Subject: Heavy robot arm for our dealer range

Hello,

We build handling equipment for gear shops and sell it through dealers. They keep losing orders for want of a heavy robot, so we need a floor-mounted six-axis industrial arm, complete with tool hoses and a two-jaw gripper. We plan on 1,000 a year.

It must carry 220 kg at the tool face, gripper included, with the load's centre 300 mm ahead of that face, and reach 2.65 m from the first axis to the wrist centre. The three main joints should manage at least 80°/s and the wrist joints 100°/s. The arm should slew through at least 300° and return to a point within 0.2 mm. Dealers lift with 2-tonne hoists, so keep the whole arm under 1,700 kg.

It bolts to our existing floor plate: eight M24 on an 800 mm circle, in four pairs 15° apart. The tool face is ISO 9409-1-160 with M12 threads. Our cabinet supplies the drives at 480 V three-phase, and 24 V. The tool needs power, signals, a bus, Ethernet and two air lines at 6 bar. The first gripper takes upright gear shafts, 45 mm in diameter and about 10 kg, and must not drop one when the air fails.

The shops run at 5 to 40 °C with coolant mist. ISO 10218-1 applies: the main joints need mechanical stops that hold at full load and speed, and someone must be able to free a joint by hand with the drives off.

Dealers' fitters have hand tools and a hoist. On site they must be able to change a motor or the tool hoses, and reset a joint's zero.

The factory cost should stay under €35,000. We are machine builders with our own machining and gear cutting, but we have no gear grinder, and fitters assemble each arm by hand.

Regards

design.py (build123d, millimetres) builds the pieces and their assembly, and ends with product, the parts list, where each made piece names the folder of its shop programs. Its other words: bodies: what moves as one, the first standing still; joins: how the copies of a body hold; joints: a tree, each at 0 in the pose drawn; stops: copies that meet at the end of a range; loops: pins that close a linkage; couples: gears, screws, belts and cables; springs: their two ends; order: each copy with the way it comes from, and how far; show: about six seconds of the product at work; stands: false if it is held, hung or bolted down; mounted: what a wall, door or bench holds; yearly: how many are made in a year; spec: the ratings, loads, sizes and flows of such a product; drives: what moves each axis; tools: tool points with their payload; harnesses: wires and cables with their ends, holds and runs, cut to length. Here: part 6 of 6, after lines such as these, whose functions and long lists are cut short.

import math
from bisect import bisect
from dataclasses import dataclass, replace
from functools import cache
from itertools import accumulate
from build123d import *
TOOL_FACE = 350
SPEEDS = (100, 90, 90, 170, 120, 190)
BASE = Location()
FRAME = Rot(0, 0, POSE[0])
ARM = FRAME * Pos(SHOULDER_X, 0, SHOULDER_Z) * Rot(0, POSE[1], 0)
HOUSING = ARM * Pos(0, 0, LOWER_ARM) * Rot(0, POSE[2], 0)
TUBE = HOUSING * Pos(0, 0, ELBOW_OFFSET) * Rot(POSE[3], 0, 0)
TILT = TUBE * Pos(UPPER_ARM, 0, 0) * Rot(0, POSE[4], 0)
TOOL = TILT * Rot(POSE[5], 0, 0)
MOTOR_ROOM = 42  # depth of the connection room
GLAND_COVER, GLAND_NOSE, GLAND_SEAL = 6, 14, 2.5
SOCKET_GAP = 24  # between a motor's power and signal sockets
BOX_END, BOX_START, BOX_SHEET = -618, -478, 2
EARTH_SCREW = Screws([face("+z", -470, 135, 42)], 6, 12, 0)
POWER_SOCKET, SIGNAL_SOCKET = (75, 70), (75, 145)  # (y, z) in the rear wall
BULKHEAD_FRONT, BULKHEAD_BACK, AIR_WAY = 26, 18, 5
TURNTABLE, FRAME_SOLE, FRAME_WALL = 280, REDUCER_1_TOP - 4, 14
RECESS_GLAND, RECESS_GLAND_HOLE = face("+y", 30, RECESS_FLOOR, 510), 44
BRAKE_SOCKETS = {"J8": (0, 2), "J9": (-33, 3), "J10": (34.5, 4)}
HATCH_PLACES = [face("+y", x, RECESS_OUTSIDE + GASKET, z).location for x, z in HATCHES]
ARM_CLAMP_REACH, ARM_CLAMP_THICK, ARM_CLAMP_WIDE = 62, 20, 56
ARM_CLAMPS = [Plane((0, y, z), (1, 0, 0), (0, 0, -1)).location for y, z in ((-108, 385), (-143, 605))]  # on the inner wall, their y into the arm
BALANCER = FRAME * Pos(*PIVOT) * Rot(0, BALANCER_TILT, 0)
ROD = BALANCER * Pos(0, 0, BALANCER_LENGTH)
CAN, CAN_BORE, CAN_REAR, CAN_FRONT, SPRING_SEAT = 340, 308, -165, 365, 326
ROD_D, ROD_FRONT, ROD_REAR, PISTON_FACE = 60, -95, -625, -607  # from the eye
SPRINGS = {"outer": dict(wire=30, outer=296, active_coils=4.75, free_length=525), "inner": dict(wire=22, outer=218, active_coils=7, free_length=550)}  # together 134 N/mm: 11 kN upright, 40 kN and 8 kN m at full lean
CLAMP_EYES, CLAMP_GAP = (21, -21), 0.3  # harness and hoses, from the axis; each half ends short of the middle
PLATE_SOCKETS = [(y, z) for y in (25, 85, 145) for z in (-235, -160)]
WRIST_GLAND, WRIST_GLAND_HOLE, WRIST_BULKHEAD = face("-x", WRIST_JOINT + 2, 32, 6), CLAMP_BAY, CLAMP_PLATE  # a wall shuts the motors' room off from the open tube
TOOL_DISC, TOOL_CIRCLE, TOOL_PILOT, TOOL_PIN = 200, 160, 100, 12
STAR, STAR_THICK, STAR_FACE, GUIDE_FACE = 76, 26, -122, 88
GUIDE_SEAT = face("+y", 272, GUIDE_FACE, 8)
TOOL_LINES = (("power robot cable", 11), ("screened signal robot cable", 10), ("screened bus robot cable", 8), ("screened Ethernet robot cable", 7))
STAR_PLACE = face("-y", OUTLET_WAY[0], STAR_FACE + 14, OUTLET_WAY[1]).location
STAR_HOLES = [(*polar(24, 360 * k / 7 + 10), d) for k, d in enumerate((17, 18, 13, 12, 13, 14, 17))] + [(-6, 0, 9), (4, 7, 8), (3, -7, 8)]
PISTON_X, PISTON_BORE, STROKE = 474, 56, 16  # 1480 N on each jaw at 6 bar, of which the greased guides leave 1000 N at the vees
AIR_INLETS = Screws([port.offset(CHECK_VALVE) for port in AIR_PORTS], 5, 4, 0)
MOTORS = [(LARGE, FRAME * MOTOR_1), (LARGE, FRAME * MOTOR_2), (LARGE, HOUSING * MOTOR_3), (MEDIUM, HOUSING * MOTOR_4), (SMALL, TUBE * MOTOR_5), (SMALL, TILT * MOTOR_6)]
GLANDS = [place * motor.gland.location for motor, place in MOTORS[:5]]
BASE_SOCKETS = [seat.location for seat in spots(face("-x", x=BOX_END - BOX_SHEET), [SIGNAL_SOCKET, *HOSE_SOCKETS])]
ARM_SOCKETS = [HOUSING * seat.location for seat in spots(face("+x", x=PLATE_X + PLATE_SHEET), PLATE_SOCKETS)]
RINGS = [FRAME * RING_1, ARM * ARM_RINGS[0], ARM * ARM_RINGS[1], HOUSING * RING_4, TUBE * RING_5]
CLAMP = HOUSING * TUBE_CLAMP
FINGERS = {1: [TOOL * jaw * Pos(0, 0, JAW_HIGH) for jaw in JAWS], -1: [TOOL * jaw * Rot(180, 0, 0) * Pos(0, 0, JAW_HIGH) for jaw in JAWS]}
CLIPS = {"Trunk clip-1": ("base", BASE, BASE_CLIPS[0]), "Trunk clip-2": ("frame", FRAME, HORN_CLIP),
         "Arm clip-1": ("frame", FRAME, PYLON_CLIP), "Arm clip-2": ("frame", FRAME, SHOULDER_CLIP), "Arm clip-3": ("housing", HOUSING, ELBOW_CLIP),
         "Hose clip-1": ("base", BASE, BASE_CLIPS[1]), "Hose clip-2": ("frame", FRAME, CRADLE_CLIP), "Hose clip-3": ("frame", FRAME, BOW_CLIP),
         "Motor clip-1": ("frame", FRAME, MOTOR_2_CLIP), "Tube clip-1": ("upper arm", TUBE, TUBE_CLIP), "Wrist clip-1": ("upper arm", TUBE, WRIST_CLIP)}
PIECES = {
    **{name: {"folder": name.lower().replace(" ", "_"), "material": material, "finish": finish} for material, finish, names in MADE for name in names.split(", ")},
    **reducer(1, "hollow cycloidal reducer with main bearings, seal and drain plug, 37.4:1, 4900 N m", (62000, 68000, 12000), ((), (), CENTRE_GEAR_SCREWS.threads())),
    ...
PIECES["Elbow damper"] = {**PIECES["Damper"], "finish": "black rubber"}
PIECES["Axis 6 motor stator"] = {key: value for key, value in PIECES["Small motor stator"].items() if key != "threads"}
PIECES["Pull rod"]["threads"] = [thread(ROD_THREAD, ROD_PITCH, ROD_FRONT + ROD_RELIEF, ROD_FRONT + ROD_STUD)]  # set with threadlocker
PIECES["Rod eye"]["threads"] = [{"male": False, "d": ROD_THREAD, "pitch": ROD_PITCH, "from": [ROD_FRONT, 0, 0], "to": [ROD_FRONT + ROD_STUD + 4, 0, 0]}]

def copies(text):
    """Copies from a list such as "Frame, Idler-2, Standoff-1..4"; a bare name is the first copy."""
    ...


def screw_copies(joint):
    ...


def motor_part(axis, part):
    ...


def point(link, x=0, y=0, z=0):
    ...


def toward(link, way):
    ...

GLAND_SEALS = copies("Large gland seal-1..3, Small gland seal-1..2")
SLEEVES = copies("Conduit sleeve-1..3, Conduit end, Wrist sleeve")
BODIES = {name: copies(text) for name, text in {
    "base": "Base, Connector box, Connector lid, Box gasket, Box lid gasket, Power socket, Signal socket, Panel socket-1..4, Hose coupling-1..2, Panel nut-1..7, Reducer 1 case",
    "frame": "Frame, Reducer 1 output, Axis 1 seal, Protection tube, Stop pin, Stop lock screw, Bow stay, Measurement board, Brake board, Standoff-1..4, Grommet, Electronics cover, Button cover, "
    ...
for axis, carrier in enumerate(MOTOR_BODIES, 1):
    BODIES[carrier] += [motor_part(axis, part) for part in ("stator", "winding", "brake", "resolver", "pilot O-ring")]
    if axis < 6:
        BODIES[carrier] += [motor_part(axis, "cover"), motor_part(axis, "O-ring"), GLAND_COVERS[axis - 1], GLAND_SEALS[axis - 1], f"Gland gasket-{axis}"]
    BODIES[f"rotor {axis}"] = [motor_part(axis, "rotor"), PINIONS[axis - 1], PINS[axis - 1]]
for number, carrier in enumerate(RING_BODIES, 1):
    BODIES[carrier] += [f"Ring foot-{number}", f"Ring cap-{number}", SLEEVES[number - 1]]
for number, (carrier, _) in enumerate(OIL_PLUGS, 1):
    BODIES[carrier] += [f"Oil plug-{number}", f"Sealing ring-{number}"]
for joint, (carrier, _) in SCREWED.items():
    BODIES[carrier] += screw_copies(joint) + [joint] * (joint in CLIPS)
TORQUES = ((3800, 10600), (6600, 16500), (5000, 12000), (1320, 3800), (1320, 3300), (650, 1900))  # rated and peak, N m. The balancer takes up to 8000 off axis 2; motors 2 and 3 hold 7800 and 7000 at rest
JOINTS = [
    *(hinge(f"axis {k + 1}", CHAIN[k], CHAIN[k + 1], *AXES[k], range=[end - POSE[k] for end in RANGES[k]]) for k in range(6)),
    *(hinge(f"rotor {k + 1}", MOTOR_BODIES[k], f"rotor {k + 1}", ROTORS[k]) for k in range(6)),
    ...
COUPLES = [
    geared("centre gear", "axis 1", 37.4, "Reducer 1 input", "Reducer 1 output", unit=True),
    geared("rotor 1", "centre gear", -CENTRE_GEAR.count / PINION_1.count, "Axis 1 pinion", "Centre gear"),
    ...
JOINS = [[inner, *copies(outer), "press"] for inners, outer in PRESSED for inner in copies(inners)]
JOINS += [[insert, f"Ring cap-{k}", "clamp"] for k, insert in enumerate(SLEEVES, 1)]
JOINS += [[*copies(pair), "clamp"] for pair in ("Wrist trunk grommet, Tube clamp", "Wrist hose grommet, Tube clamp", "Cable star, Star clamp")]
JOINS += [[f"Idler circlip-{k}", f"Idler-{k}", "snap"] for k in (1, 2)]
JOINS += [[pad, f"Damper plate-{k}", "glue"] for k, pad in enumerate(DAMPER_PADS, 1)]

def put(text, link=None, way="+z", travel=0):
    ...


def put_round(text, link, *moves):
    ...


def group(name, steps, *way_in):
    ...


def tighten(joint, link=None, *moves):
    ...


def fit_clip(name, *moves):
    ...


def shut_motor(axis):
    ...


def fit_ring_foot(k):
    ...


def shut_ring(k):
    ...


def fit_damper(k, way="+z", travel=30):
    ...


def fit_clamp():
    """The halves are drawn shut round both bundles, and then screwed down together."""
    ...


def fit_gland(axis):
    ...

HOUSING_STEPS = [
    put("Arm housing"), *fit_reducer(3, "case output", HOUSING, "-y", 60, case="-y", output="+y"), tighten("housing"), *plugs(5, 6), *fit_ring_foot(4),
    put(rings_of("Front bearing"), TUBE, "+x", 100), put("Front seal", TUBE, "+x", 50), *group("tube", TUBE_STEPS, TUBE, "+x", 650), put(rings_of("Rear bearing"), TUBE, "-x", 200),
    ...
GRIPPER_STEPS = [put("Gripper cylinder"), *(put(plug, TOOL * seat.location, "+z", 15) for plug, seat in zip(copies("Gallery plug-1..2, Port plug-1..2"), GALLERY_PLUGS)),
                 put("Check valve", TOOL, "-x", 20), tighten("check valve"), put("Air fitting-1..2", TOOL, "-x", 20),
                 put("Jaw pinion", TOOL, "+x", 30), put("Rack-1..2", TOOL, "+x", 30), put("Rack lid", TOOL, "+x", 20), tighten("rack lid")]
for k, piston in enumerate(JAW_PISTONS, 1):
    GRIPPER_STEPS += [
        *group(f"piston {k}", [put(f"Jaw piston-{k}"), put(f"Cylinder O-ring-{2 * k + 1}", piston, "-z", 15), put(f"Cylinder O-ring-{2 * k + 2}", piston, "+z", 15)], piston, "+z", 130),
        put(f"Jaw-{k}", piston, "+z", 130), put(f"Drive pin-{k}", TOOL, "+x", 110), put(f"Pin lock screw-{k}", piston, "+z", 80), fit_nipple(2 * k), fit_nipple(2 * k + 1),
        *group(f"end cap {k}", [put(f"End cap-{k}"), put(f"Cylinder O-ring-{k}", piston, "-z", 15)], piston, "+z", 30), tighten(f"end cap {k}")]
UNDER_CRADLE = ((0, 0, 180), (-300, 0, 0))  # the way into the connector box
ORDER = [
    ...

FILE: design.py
    *group("arm housing", HOUSING_STEPS, HOUSING, "+y", 80), tighten("reducer 3"),
    *fit_clip("Trunk clip-1", *UNDER_CRADLE), *(step for name in ("Trunk clip-2", "Arm clip-1", "Arm clip-2", "Motor clip-1", "Tube clip-1", "Wrist clip-1") for step in fit_clip(name)), put("Grommet", FRAME, "+y", 160),
    *(step for axis in range(1, 5) for step in fit_gland(axis)), *(step for axis in range(1, 6) for step in shut_motor(axis)),
    # for a power driver, axis 5 is turned until motor 6's cover looks out of the fork
    put_round("Axis 6 cover gasket", TILT, (-28, 0, 0), (0, 0, -260)), put_round("Axis 6 motor cover", TILT, (-27, 0, 0), (0, 0, -260)), tighten("motor cover 6", TILT, (-50, 0, 0), (0, 0, -260)),
    *fit_damper(3, "-y", 80), *fit_damper(4, "-y", 80),
    put("Heat shield", TUBE, "+y", 60), tighten("heat shield"), put("Cable cover gasket", TUBE, "+y", 40), put("Cable cover", TUBE, "+y", 40), tighten("cable cover"), put("Tube cover", TUBE, "-y", 20), tighten("tube cover"),
    put("Electronics gasket", FRAME, "+y", 30), put("Electronics cover", FRAME, "+y", 30), tighten("recess cover"), put("Hatch gasket-1..2", FRAME, "+y", 20), put("Button cover", FRAME, "+y", 20),
    put("Release button-1..7", FRAME, "+y", 40), put("Button guard", FRAME, "+y", 20), tighten("button hatch"),
    *group("battery", [put("Battery cover"), put("Battery", FRAME, "-y", 20), tighten("battery")], FRAME, "+y", 45), tighten("battery hatch"),
    *group("hose bracket", [put("Hose bracket"), put("Bow stay", FRAME, "+y", 20), tighten("bow stay")], FRAME, "-y", 30), tighten("hose bracket"),
    *group("connector bracket", [put("Connector bracket"), put("Panel socket-5..8, Hose coupling-3..4", HOUSING, "+x", 40), put("Panel nut-8..13", HOUSING, "-x", 30)], HOUSING, "+y", 60), tighten("connector bracket"),
    *(step for k in (1, 2, 3) for step in fit_ring_foot(k)), put("Nut M8-1..2", BASE, "-z", 25), *(step for k in range(1, 5) for step in shut_ring(k)),
    *fit_clip("Hose clip-1", *UNDER_CRADLE), *fit_clip("Hose clip-2"), *fit_clip("Hose clip-3"),
    put("Box lid gasket", BASE, "+z", 30), put("Connector lid", BASE, "+z", 30), tighten("box lid"),
    put("Outlet flange", TOOL, "+x", 30), tighten("outlet"), put("Cable star", TOOL, "-y", 30), put("Hose guide", TOOL, "+y", 30), tighten("hose guide"),
    put("Tool dowel", TOOL, "+x", 30), put("Gripper bracket", TOOL, "+x", 40), tighten("gripper"),
    put("Conduit cuff", TOOL, "+y", 60), put("Cuff ring", TOOL, "+y", 60), tighten("cuff"), put("Star clamp", TOOL, "-y", 20), *shut_ring(5), *fit_clamp(),
    *group("gripper", GRIPPER_STEPS, TOOL, "+x", 80), tighten("cylinder 1"), tighten("cylinder 2"),
    *(step for name, hand in (("Left", 1), ("Right", -1)) for k in (1, 2) for step in (put(f"{name} finger-{k}", FINGERS[hand][k - 1], "+z", 30), tighten(f"{name} finger {k}"))),
    put("Workpiece", TOOL, "+z", 240)]

# ---------------------------------------------------------------- wiring
# Drives, contactors, fuses and the stop circuit are in the controller's cabinet. From it, through the base's sockets:
#   480 V three-phase from each drive. Motors 1 to 3 are wound for 3900 rpm, at 1.8 N m an amp, and take 17 A on 4 mm2. At 2.15 N m an amp, motor 4 takes 7 A on 1.5 mm2, and motors 5 and 6 take 5 A on 1 mm2.
#   24 V, 4.2 A on RELEASE, which the stop circuit cuts: through the brake board to the six brakes.
#   24 V on BUTTONS, only while the cabinet's key switch stands at service: a brake is then free while its own button and the enabling button are both held.
#   In a power cut, a 24 V battery feeds BUTTONS instead: its plug takes the place of the cabinet's in the signal socket.
#   24 V, 0.2 A for the measurement board, which feeds the six resolvers 4 V rms at 5 kHz, reads them, and chains the six thermistors. Without it, the 7.2 V battery feeds them in pulses.
#   The hose package carries 24 V 4 A, signals, bus, Ethernet and two air lines of 6 bar to the tool. The gripper's 5/2 valve stands in the cell, and feeds one line while it vents the other.
# Every motor, resolver and link cable is screened, and each screen has its own pin at both ends. A motor's sockets bond these to its case, and the measurement board's standoffs to the frame.
LINK_NETS = ["+24V", "GND", "TXP", "TXN", "RXP", "RXN", "PTC0", "PTC6", "SHIELD"]
BRAKE_SUPPLY_NETS, BATTERY_NETS = ["0V", "0V", "RELEASE", "BUTTONS"], ["VBAT", "GND"]
MOTOR_AMPS, MOTOR_MM2, BRAKE_AMPS = (17, 17, 17, 7, 5, 5), (4, 4, 4, 1.5, 1, 1), (0.85, 0.85, 0.85, 0.65, 0.5, 0.5)
MOTOR_CABLES, RESOLVER_CABLE, LINK_CABLE = (11.9, 11.9, 11.9, 8.5, 7.5, 7.5), 5.4, 6.2  # across
RESOLVER_SOCKETS, BRAKE_BANKS = ("J2", "J4", "J5"), ("J9", "J10")  # two resolvers or three brakes on each


def resolver_nets(axis):
    bank = (axis + 2) // 3
    return [f"EXCP{bank}", f"EXCN{bank}", f"SIN{axis}", "REF", f"COS{axis}", "REF", f"PTC{axis - 1}", f"PTC{axis}", "SHIELD"]


def brake_nets(axis):
    return [f"BRAKE{axis}", "0V"]


def brake_pins(axis):
    """The socket on the brake board, the pin that feeds the brake, and the pin opposite, which is its return."""
    bank, place = divmod(axis - 1, 3)
    return BRAKE_BANKS[bank], BRAKE_SOCKETS[BRAKE_BANKS[bank]][1] + place + 1, place + 1


def end(on, by, link, at=(0, 0, 0), out="+z", **more):
    return {"on": on, "by": by, "at": point(link, *at), "out": toward(link, out), **more}


def hold(by, link, at=(0, 0, 0), way="+z", closed_later=False):
    return {**({"by": by} if by else {}), "at": point(link, *at), "along": toward(link, way), **({"after": by} if closed_later else {})}


def clipped(name, closed_later=True):
    _, link, clip = CLIPS[name]
    return hold(name, link * clip.eye, closed_later=closed_later)


def clamped(eye, grommet):
    return {**hold(grommet, CLAMP, (CLAMP_EYES[eye], 0, 0)), "after": "@tube clamp"}


def led(link, *points):
    return [point(link, *p) for p in points]


def tied(*via, cover="ties"):
    return {"via": list(via), "cover": cover}


def motor_ends(axis):
    motor, place = MOTORS[axis - 1]
    x, z = 18 - motor.room / 2, motor.length - MOTOR_ROOM / 2
    plugs_in = (("power", "Mega-Fit 2x3" if axis < 5 else "Mini-Fit 2x3", -1, {"mm2": 4} if axis < 4 else {}), ("signal", "Micro-Fit 2x6", 1, {}))
    return {f"{kind} {axis}": end(motor_part(axis, "stator"), by, place, (x, side * SOCKET_GAP / 2, z), "+x", row=toward(place, "+y"), **contacts) for kind, by, side, contacts in plugs_in}


def cable(kind, start, finish, nets, colours, amps, first=1, other=1, step=1, **size):
    cores = [[net, str(first + step * k), str(other + k), colour, amps * (net not in ("PE", "SHIELD"))] for k, (net, colour) in enumerate(zip(nets, colours.split(", ")))]
    return {"kind": kind, **size, "from": start, "to": finish, "cores": cores}


SIGNAL_COLOURS = "white, brown, green, yellow, grey, pink, blue, red, screen"


def motor_cables(axis):
    mm2, (brakes, feed, back) = MOTOR_MM2[axis - 1], brake_pins(axis)
    socket, place = divmod(axis - 1, 2)
    return [cable(f"4x{mm2} screened torsion robot cable 600 V", "power", f"power {axis}", [f"U{axis}", f"V{axis}", f"W{axis}", "PE", "PE"], f"brown, black, grey, green-yellow, screen {min(mm2, 2.5)} mm2",
                  MOTOR_AMPS[axis - 1], 5 * axis - 4 + (axis > 3), d=MOTOR_CABLES[axis - 1]),
            cable("8x0.14 screened twisted-pair torsion robot cable", RESOLVER_SOCKETS[socket], f"signal {axis}", resolver_nets(axis), SIGNAL_COLOURS, 0.03, 9 * place + 1, d=RESOLVER_CABLE),
            cable("2x0.5 torsion robot cable", brakes, f"signal {axis}", brake_nets(axis), "red, blue", BRAKE_AMPS[axis - 1], feed, 11, back - feed)]


MOTOR_HARNESS = {
    "name": "Motor harness", "after": screw_copies("reducer 3")[0],
    "ends": {"power": end("Connector box-1", "heavy-duty 32", BASE, (BOX_END + 22, *POWER_SOCKET), "+x", drawn="Power socket-1", fitted_in_place=True),
             "signal": end("Connector box-1", "M23 17", BASE_SOCKETS[0], (0, 0, -BULKHEAD_BACK), "-z", drawn="Signal socket-1", fitted_in_place=True),
             **{ref: {"board": "Measurement board-1", "ref": ref} for ref in ("J1", *RESOLVER_SOCKETS)}, **{ref: {"board": "Brake board-1", "ref": ref} for ref in BRAKE_SOCKETS},
             **{name: {**plug, "fitted_in_place": axis > 2} for axis in range(1, 7) for name, plug in motor_ends(axis).items()}},
    "holds": {"base": clipped("Trunk clip-1"), "horn": clipped("Trunk clip-2"), "recess": hold("Grommet-1", FRAME * RECESS_GLAND.location, (0, 0, -FRAME_WALL / 2), closed_later=True),
              "arch": hold(None, FRAME, (18, 95, 812), "+y"), "fork": hold(None, FRAME, (44, 112, 498), "-y"),
              "drum": clipped("Motor clip-1"), "pylon": clipped("Arm clip-1"), "shoulder": clipped("Arm clip-2"), "elbow": clipped("Arm clip-3", False),
              **{f"arm {k}": hold(f"Arm clamp-{k}", ARM * clamp, (0, ARM_CLAMP_REACH, 0)) for k, clamp in enumerate(ARM_CLAMPS, 1)},
              "rear": clamped(0, "Wrist trunk grommet-1"), "tube": clipped("Tube clip-1"), "wrist": clipped("Wrist clip-1"),
              "bulkhead": hold("Wrist trunk grommet-2", TUBE * WRIST_GLAND.location, (0, 0, -WRIST_BULKHEAD / 2)),
              **{f"gland {k}": hold(seal, place, (0, 0, GLAND_NOSE / 2), closed_later=k < 5) for k, (seal, place) in enumerate(zip(GLAND_SEALS, GLANDS), 1)}},
    "runs": [["power", 185, "base"], ["signal", 210, "base"],
             ["base", 1080, *led(BASE, (-220, 48, 58), (-70, 30, 50), (20, 10, 130)), *led(FRAME, (14, 18, 400)), "horn"], tied("horn", 134, *led(FRAME, (12, 50, 805)), "arch"),
             ["arch", 490, *led(FRAME, (-40, 170, 790), (-150, 260, 700), (-225, 235, 615)), "gland 1"],
             ["arch", 165, "drum", 259, *led(FRAME, (80, 324, 760), (150, 345, 778)), "gland 2"],
             tied("arch", 258, *led(FRAME, (40, 152, 750)), "pylon", 107, "fork"), tied("fork", 80, "recess"),
             *(["recess", length, ref] for length, refs in ((135, ("J1", "J2")), (112, ("J4", "J5")), (160, BRAKE_SOCKETS)) for ref in refs),
             tied("fork", 300, *led(FRAME, (62, 20, 490), (95, -28, 500), (145, -90, 495)), "shoulder"),
             tied("shoulder", 705, *led(FRAME, (250, -109, 620)), *led(ARM, (0, -125, 0), (0, -160, 220)), "arm 1", 235, "arm 2"),
             tied("arm 2", 870, *led(ARM, (0, -225, 780), (0, -190, 905)), *led(HOUSING, (-90, -110, -250), (-190, -20, -200), (-170, 80, -100)), "elbow"),
             ["elbow", 450, *led(HOUSING, (-152, 255, -70), (-200, 300, -35), (-250, 245, 0), (-190, 187, 0)), "gland 3"],
             ["elbow", 500, *led(HOUSING, (-130, 260, -55), (-20, 350, 30), (50, 385, 130)), "gland 4"],
             tied("elbow", 780, *led(HOUSING, (-175, 240, -69), (-280, 240, -55), (-400, 90, 20), (-460, -20, 130), (-410, -21, 200)), "rear"), tied("rear", 930, "tube", cover="braid"),
             ["tube", 146, "bulkhead"], ["bulkhead", 114, "gland 5"],
             ["bulkhead", 345, *led(TUBE, (730, 58, 34), (782, 125, 36), (860, 138, 14)), "wrist"],
             *(["wrist", 470, *led(TUBE, (1100, 152, 0), (1185, 140, 0)), *led(TILT, (4, 105, 6 * side), (-45, 68, 10 * side), (-85, 42, 12 * side)), f"{kind} 6"] for kind, side in (("power", 1), ("signal", -1))),
             *([f"gland {axis}", motor.room - less, f"{kind} {axis}"] for axis, (motor, _) in enumerate(MOTORS[:5], 1) for kind, less in (("power", 11 if axis < 5 else 7), ("signal", 0)))],
    "cables": [*(c for axis in range(1, 7) for c in motor_cables(axis)),
               cable("8x0.25 screened twisted-pair torsion robot cable", "signal", "J1", LINK_NETS, SIGNAL_COLOURS, 0.2, d=LINK_CABLE),
               cable("4x0.75 torsion robot cable", "signal", "J8", BRAKE_SUPPLY_NETS, "blue, black, orange, red", sum(BRAKE_AMPS), 11)]}
EARTH_LEAD = {
    "name": "Earth lead", "after": screw_copies("box")[0],
    "ends": {"socket": end("Power socket-1", "ferrule", BASE, (BOX_END + 22, POWER_SOCKET[0] + 34, POWER_SOCKET[1]), "+x"),
             "stud": end(screw_copies("earth")[0], "ring M6", EARTH_SCREW.seats[0].location, out="-x", row=[0, 0, 1])},
    "runs": [["socket", 130, "stud"]], "wires": [["PE", "socket.1", "stud.1", "6 mm2 green-yellow"]]}
BATTERY_LEAD = {
    "name": "Battery lead", "after": screw_copies("brake board")[0],
    "ends": {"board": {"board": "Measurement board-1", "ref": "J3", "out": toward(FRAME, "-x")}, "pack": end("Battery-1", "lead", FRAME * HATCH_PLACES[1], (0, 26, -20), "-z", row=toward(FRAME, "+x"), pitch=3)},
    "runs": [{"via": ["board", 190, "pack"], "cover": "twisted"}],
    "wires": [[net, f"board.{k}", f"pack.{k}", f"AWG24 {colour}", 0.02] for k, (net, colour) in enumerate(zip(BATTERY_NETS, ("red", "black")), 1)]}


def process_lines(hose, ends):
    lines = [{"kind": kind, "d": d, "amps": 4 if k == 0 else 0.5} for k, (kind, d) in enumerate(TOOL_LINES)] + 2 * [{"kind": "black PU hose {}x{}".format(*hose), "d": hose[0]}]
    return [{**line, "from": f"in {k}", "to": to} for k, (line, to) in enumerate(zip(lines, ends), 1)]


def panel_ends(name, sockets, places, z):
    return {f"{name} {k}": end(socket, "M23 12" if k < 5 else "fitting", place, (0, 0, z), "+z" if z > 0 else "-z", fitted_in_place=True, keyed="by its coding")
            for k, (socket, place) in enumerate(zip(copies(sockets), places), 1)}


TOOL_ENDS = ("tool power", "tool signals", "tool bus", "tool Ethernet")
BRACKET_SOCKETS = "Panel socket-5..8, Hose coupling-3..4"
LOWER_PACKAGE = {
    "name": "Lower hose package", "after": "Nut M8-1",
    "ends": {**panel_ends("in", "Panel socket-1..4, Hose coupling-1..2", BASE_SOCKETS[1:], -BULKHEAD_BACK), **panel_ends("out", BRACKET_SOCKETS, ARM_SOCKETS, BULKHEAD_FRONT)},
    "holds": {"base": clipped("Hose clip-1"), "cradle": clipped("Hose clip-2"), "stay": clipped("Hose clip-3"),
              "bow": hold(None, FRAME, (-525, -250, 940), (-0.2, -0.93, -0.3)),  # bow and fan are straps round the bundle
              **{f"ring {k + 1}": hold(SLEEVES[k], RINGS[k], closed_later=True) for k in range(4)}, "fan": hold(None, HOUSING, (350, 215, 90), "-z")},
    "runs": [*([f"in {k}", length, "base"] for k, length in enumerate((124, 130, 124, 124, 205, 205), 1)),
             ["base", 1375, *led(BASE, (-240, -42, 60), (-110, -25, 48), (-26, -8, 130)), *led(FRAME, (-22, -14, 400), (-50, -2, 700), (-130, 4, 850)), "cradle"],
             tied("cradle", 440, *led(FRAME, (-420, -45, 930)), "bow", cover="sleeve"), tied("bow", 325, *led(FRAME, (-560, -385, 850)), "stay", 415, *led(FRAME, (-320, -463, 683)), "ring 1"),
             {"via": ["ring 1", 960, *led(FRAME, (60, -460, 690)), *led(ARM, (40, -440, 60)), "ring 2", 470, "ring 3", 890, *led(ARM, (55, -455, 1060)), *led(HOUSING, (200, -360, 220)), "ring 4"], "cover": "conduit 60"},
             tied("ring 4", 540, *led(HOUSING, (318, 20, 335), (335, 170, 300)), "fan"),
             *(["fan", length, *led(HOUSING, (330, 0.4 * y + 130, z + 100), (230, y + 10, z)), f"out {k}"] for k, ((y, z), length) in enumerate(zip(PLATE_SOCKETS, (526, 451, 496, 421, 545, 465)), 1))],
    "cables": process_lines((16, 11), [f"out {k}" for k in range(1, 7)])}
UPPER_PACKAGE = {
    "name": "Upper hose package", "after": screw_copies("gripper")[0],
    "ends": {**panel_ends("in", BRACKET_SOCKETS, ARM_SOCKETS, -BULKHEAD_BACK),
             **{name: {"by": "open", "body": "tool", "at": point(TOOL * STAR_PLACE, x, y, STAR_THICK), "out": toward(TOOL, "+y")} for name, (x, y, _) in zip(TOOL_ENDS, STAR_HOLES)},
             **{f"air {k}": end(f"Air fitting-{k}", "fitting", TOOL * port.location, (0, 0, 18)) for k, port in enumerate(AIR_INLETS.seats, 1)}},
    "holds": {"fan": hold(None, HOUSING, (-230, 70, -185), (-1, -0.1, 0.3)), "rear": clamped(1, "Wrist hose grommet-1"),
              "ring": hold(SLEEVES[4], RINGS[4], closed_later=True), "guide": hold("Conduit cuff-1", TOOL * GUIDE_SEAT.location, (0, 0, 18), closed_later=True)},
    "runs": [*([f"in {k}", 226 if k < 5 else 300, "fan"] for k in range(1, 7)),
             tied("fan", 870, *led(HOUSING, (-510, 0, -50), (-610, -10, 90), (-550, 5, 200)), "rear"), tied("rear", 1020, *led(TUBE, (0, 20, 0), (280, 26, 0), (410, 90, 0), (500, 175, 0)), "ring", cover="braid"),
             {"via": ["ring", 1440, *led(TUBE, (760, 235, 0), (1050, 320, 20)), *led(TOOL, (60, 380, -40), (190, 340, -50), (268, 200, -10)), "guide"], "cover": "conduit 50"},
             *(["guide", 254, name] for name in TOOL_ENDS), *(["guide", 220 - 20 * k, *led(TOOL, (285, 35, 8), (340, 10 * k - 8, 14 * k - 14)), f"air {k}"] for k in (1, 2))],
    "cables": process_lines((6, 4), [*TOOL_ENDS, "air 1", "air 2"])}

product = {
    "name": "Six-axis industrial robot, 220 kg, 2.65 m, with hose package and gripper",
    "yearly": 1000,
    "pieces": PIECES, "bodies": BODIES, "joins": JOINS, "joints": JOINTS, "couples": COUPLES,
    "loops": [{"between": ["rod", "lower arm"], "at": point(ROD), "axis": toward(ARM, "+y")}],
    "springs": [{"copy": f"{name.title()} spring-1", "from": ["rod", point(ROD, z=PISTON_FACE)], "to": ["balancer", point(BALANCER, z=SPRING_SEAT)]} for name in SPRINGS],
    "stops": [{"joint": f"jaw {k}", "at": STROKE, "between": [f"Jaw piston-{k}", f"End cap-{k}"]} for k in (1, 2)],
    "drives": [*({"joint": f"axis {k}", "by": [motor_part(k, "stator"), motor_part(k, "rotor")], "rated": rated, "peak": peak, "speed": speed, "brake": True}
                 for k, ((rated, peak), speed) in enumerate(zip(TORQUES, SPEEDS), 1)),
               {"joint": "jaw 1", "by": ["Gripper cylinder-1", "Jaw piston-1"], "rated": 1400, "peak": 1480, "speed": 60}],  # a second piston drives jaw 2 alike; the racks only keep the two in step
    "tools": [{"on": "Outlet flange-1", "at": point(TOOL, TOOL_FACE), "payload_kg": 220}],
    "order": ORDER, "harnesses": [MOTOR_HARNESS, EARTH_LEAD, BATTERY_LEAD, LOWER_PACKAGE, UPPER_PACKAGE],
    "show": [{"move": {"axis 2": -45, "axis 3": 10, "axis 5": 35}, "seconds": 1},
             {"move": {"axis 1": 175, "axis 2": -60, "axis 3": -25, "axis 4": 90, "axis 5": 70, "axis 6": -90}, "seconds": 2},
             {"move": {"axis 1": 120, "axis 2": -10, "axis 3": 20, "axis 4": 0, "axis 5": -10, "axis 6": 0}, "seconds": 1.5},
             {"move": {"axis 1": 0, "axis 2": 0, "axis 3": 0, "axis 5": 0}, "seconds": 1.5},
             {"move": {"jaw 1": STROKE}, "seconds": 0.4}],
    "stands": False, "mounted": ["Base-1"],
    "spec": {"grams": 1360000,
             "mates": [["Outlet flange-1", f"PCD {TOOL_CIRCLE}"]], "loads": [{"in": "Gripper cylinder-1", "bar": 6}]}}
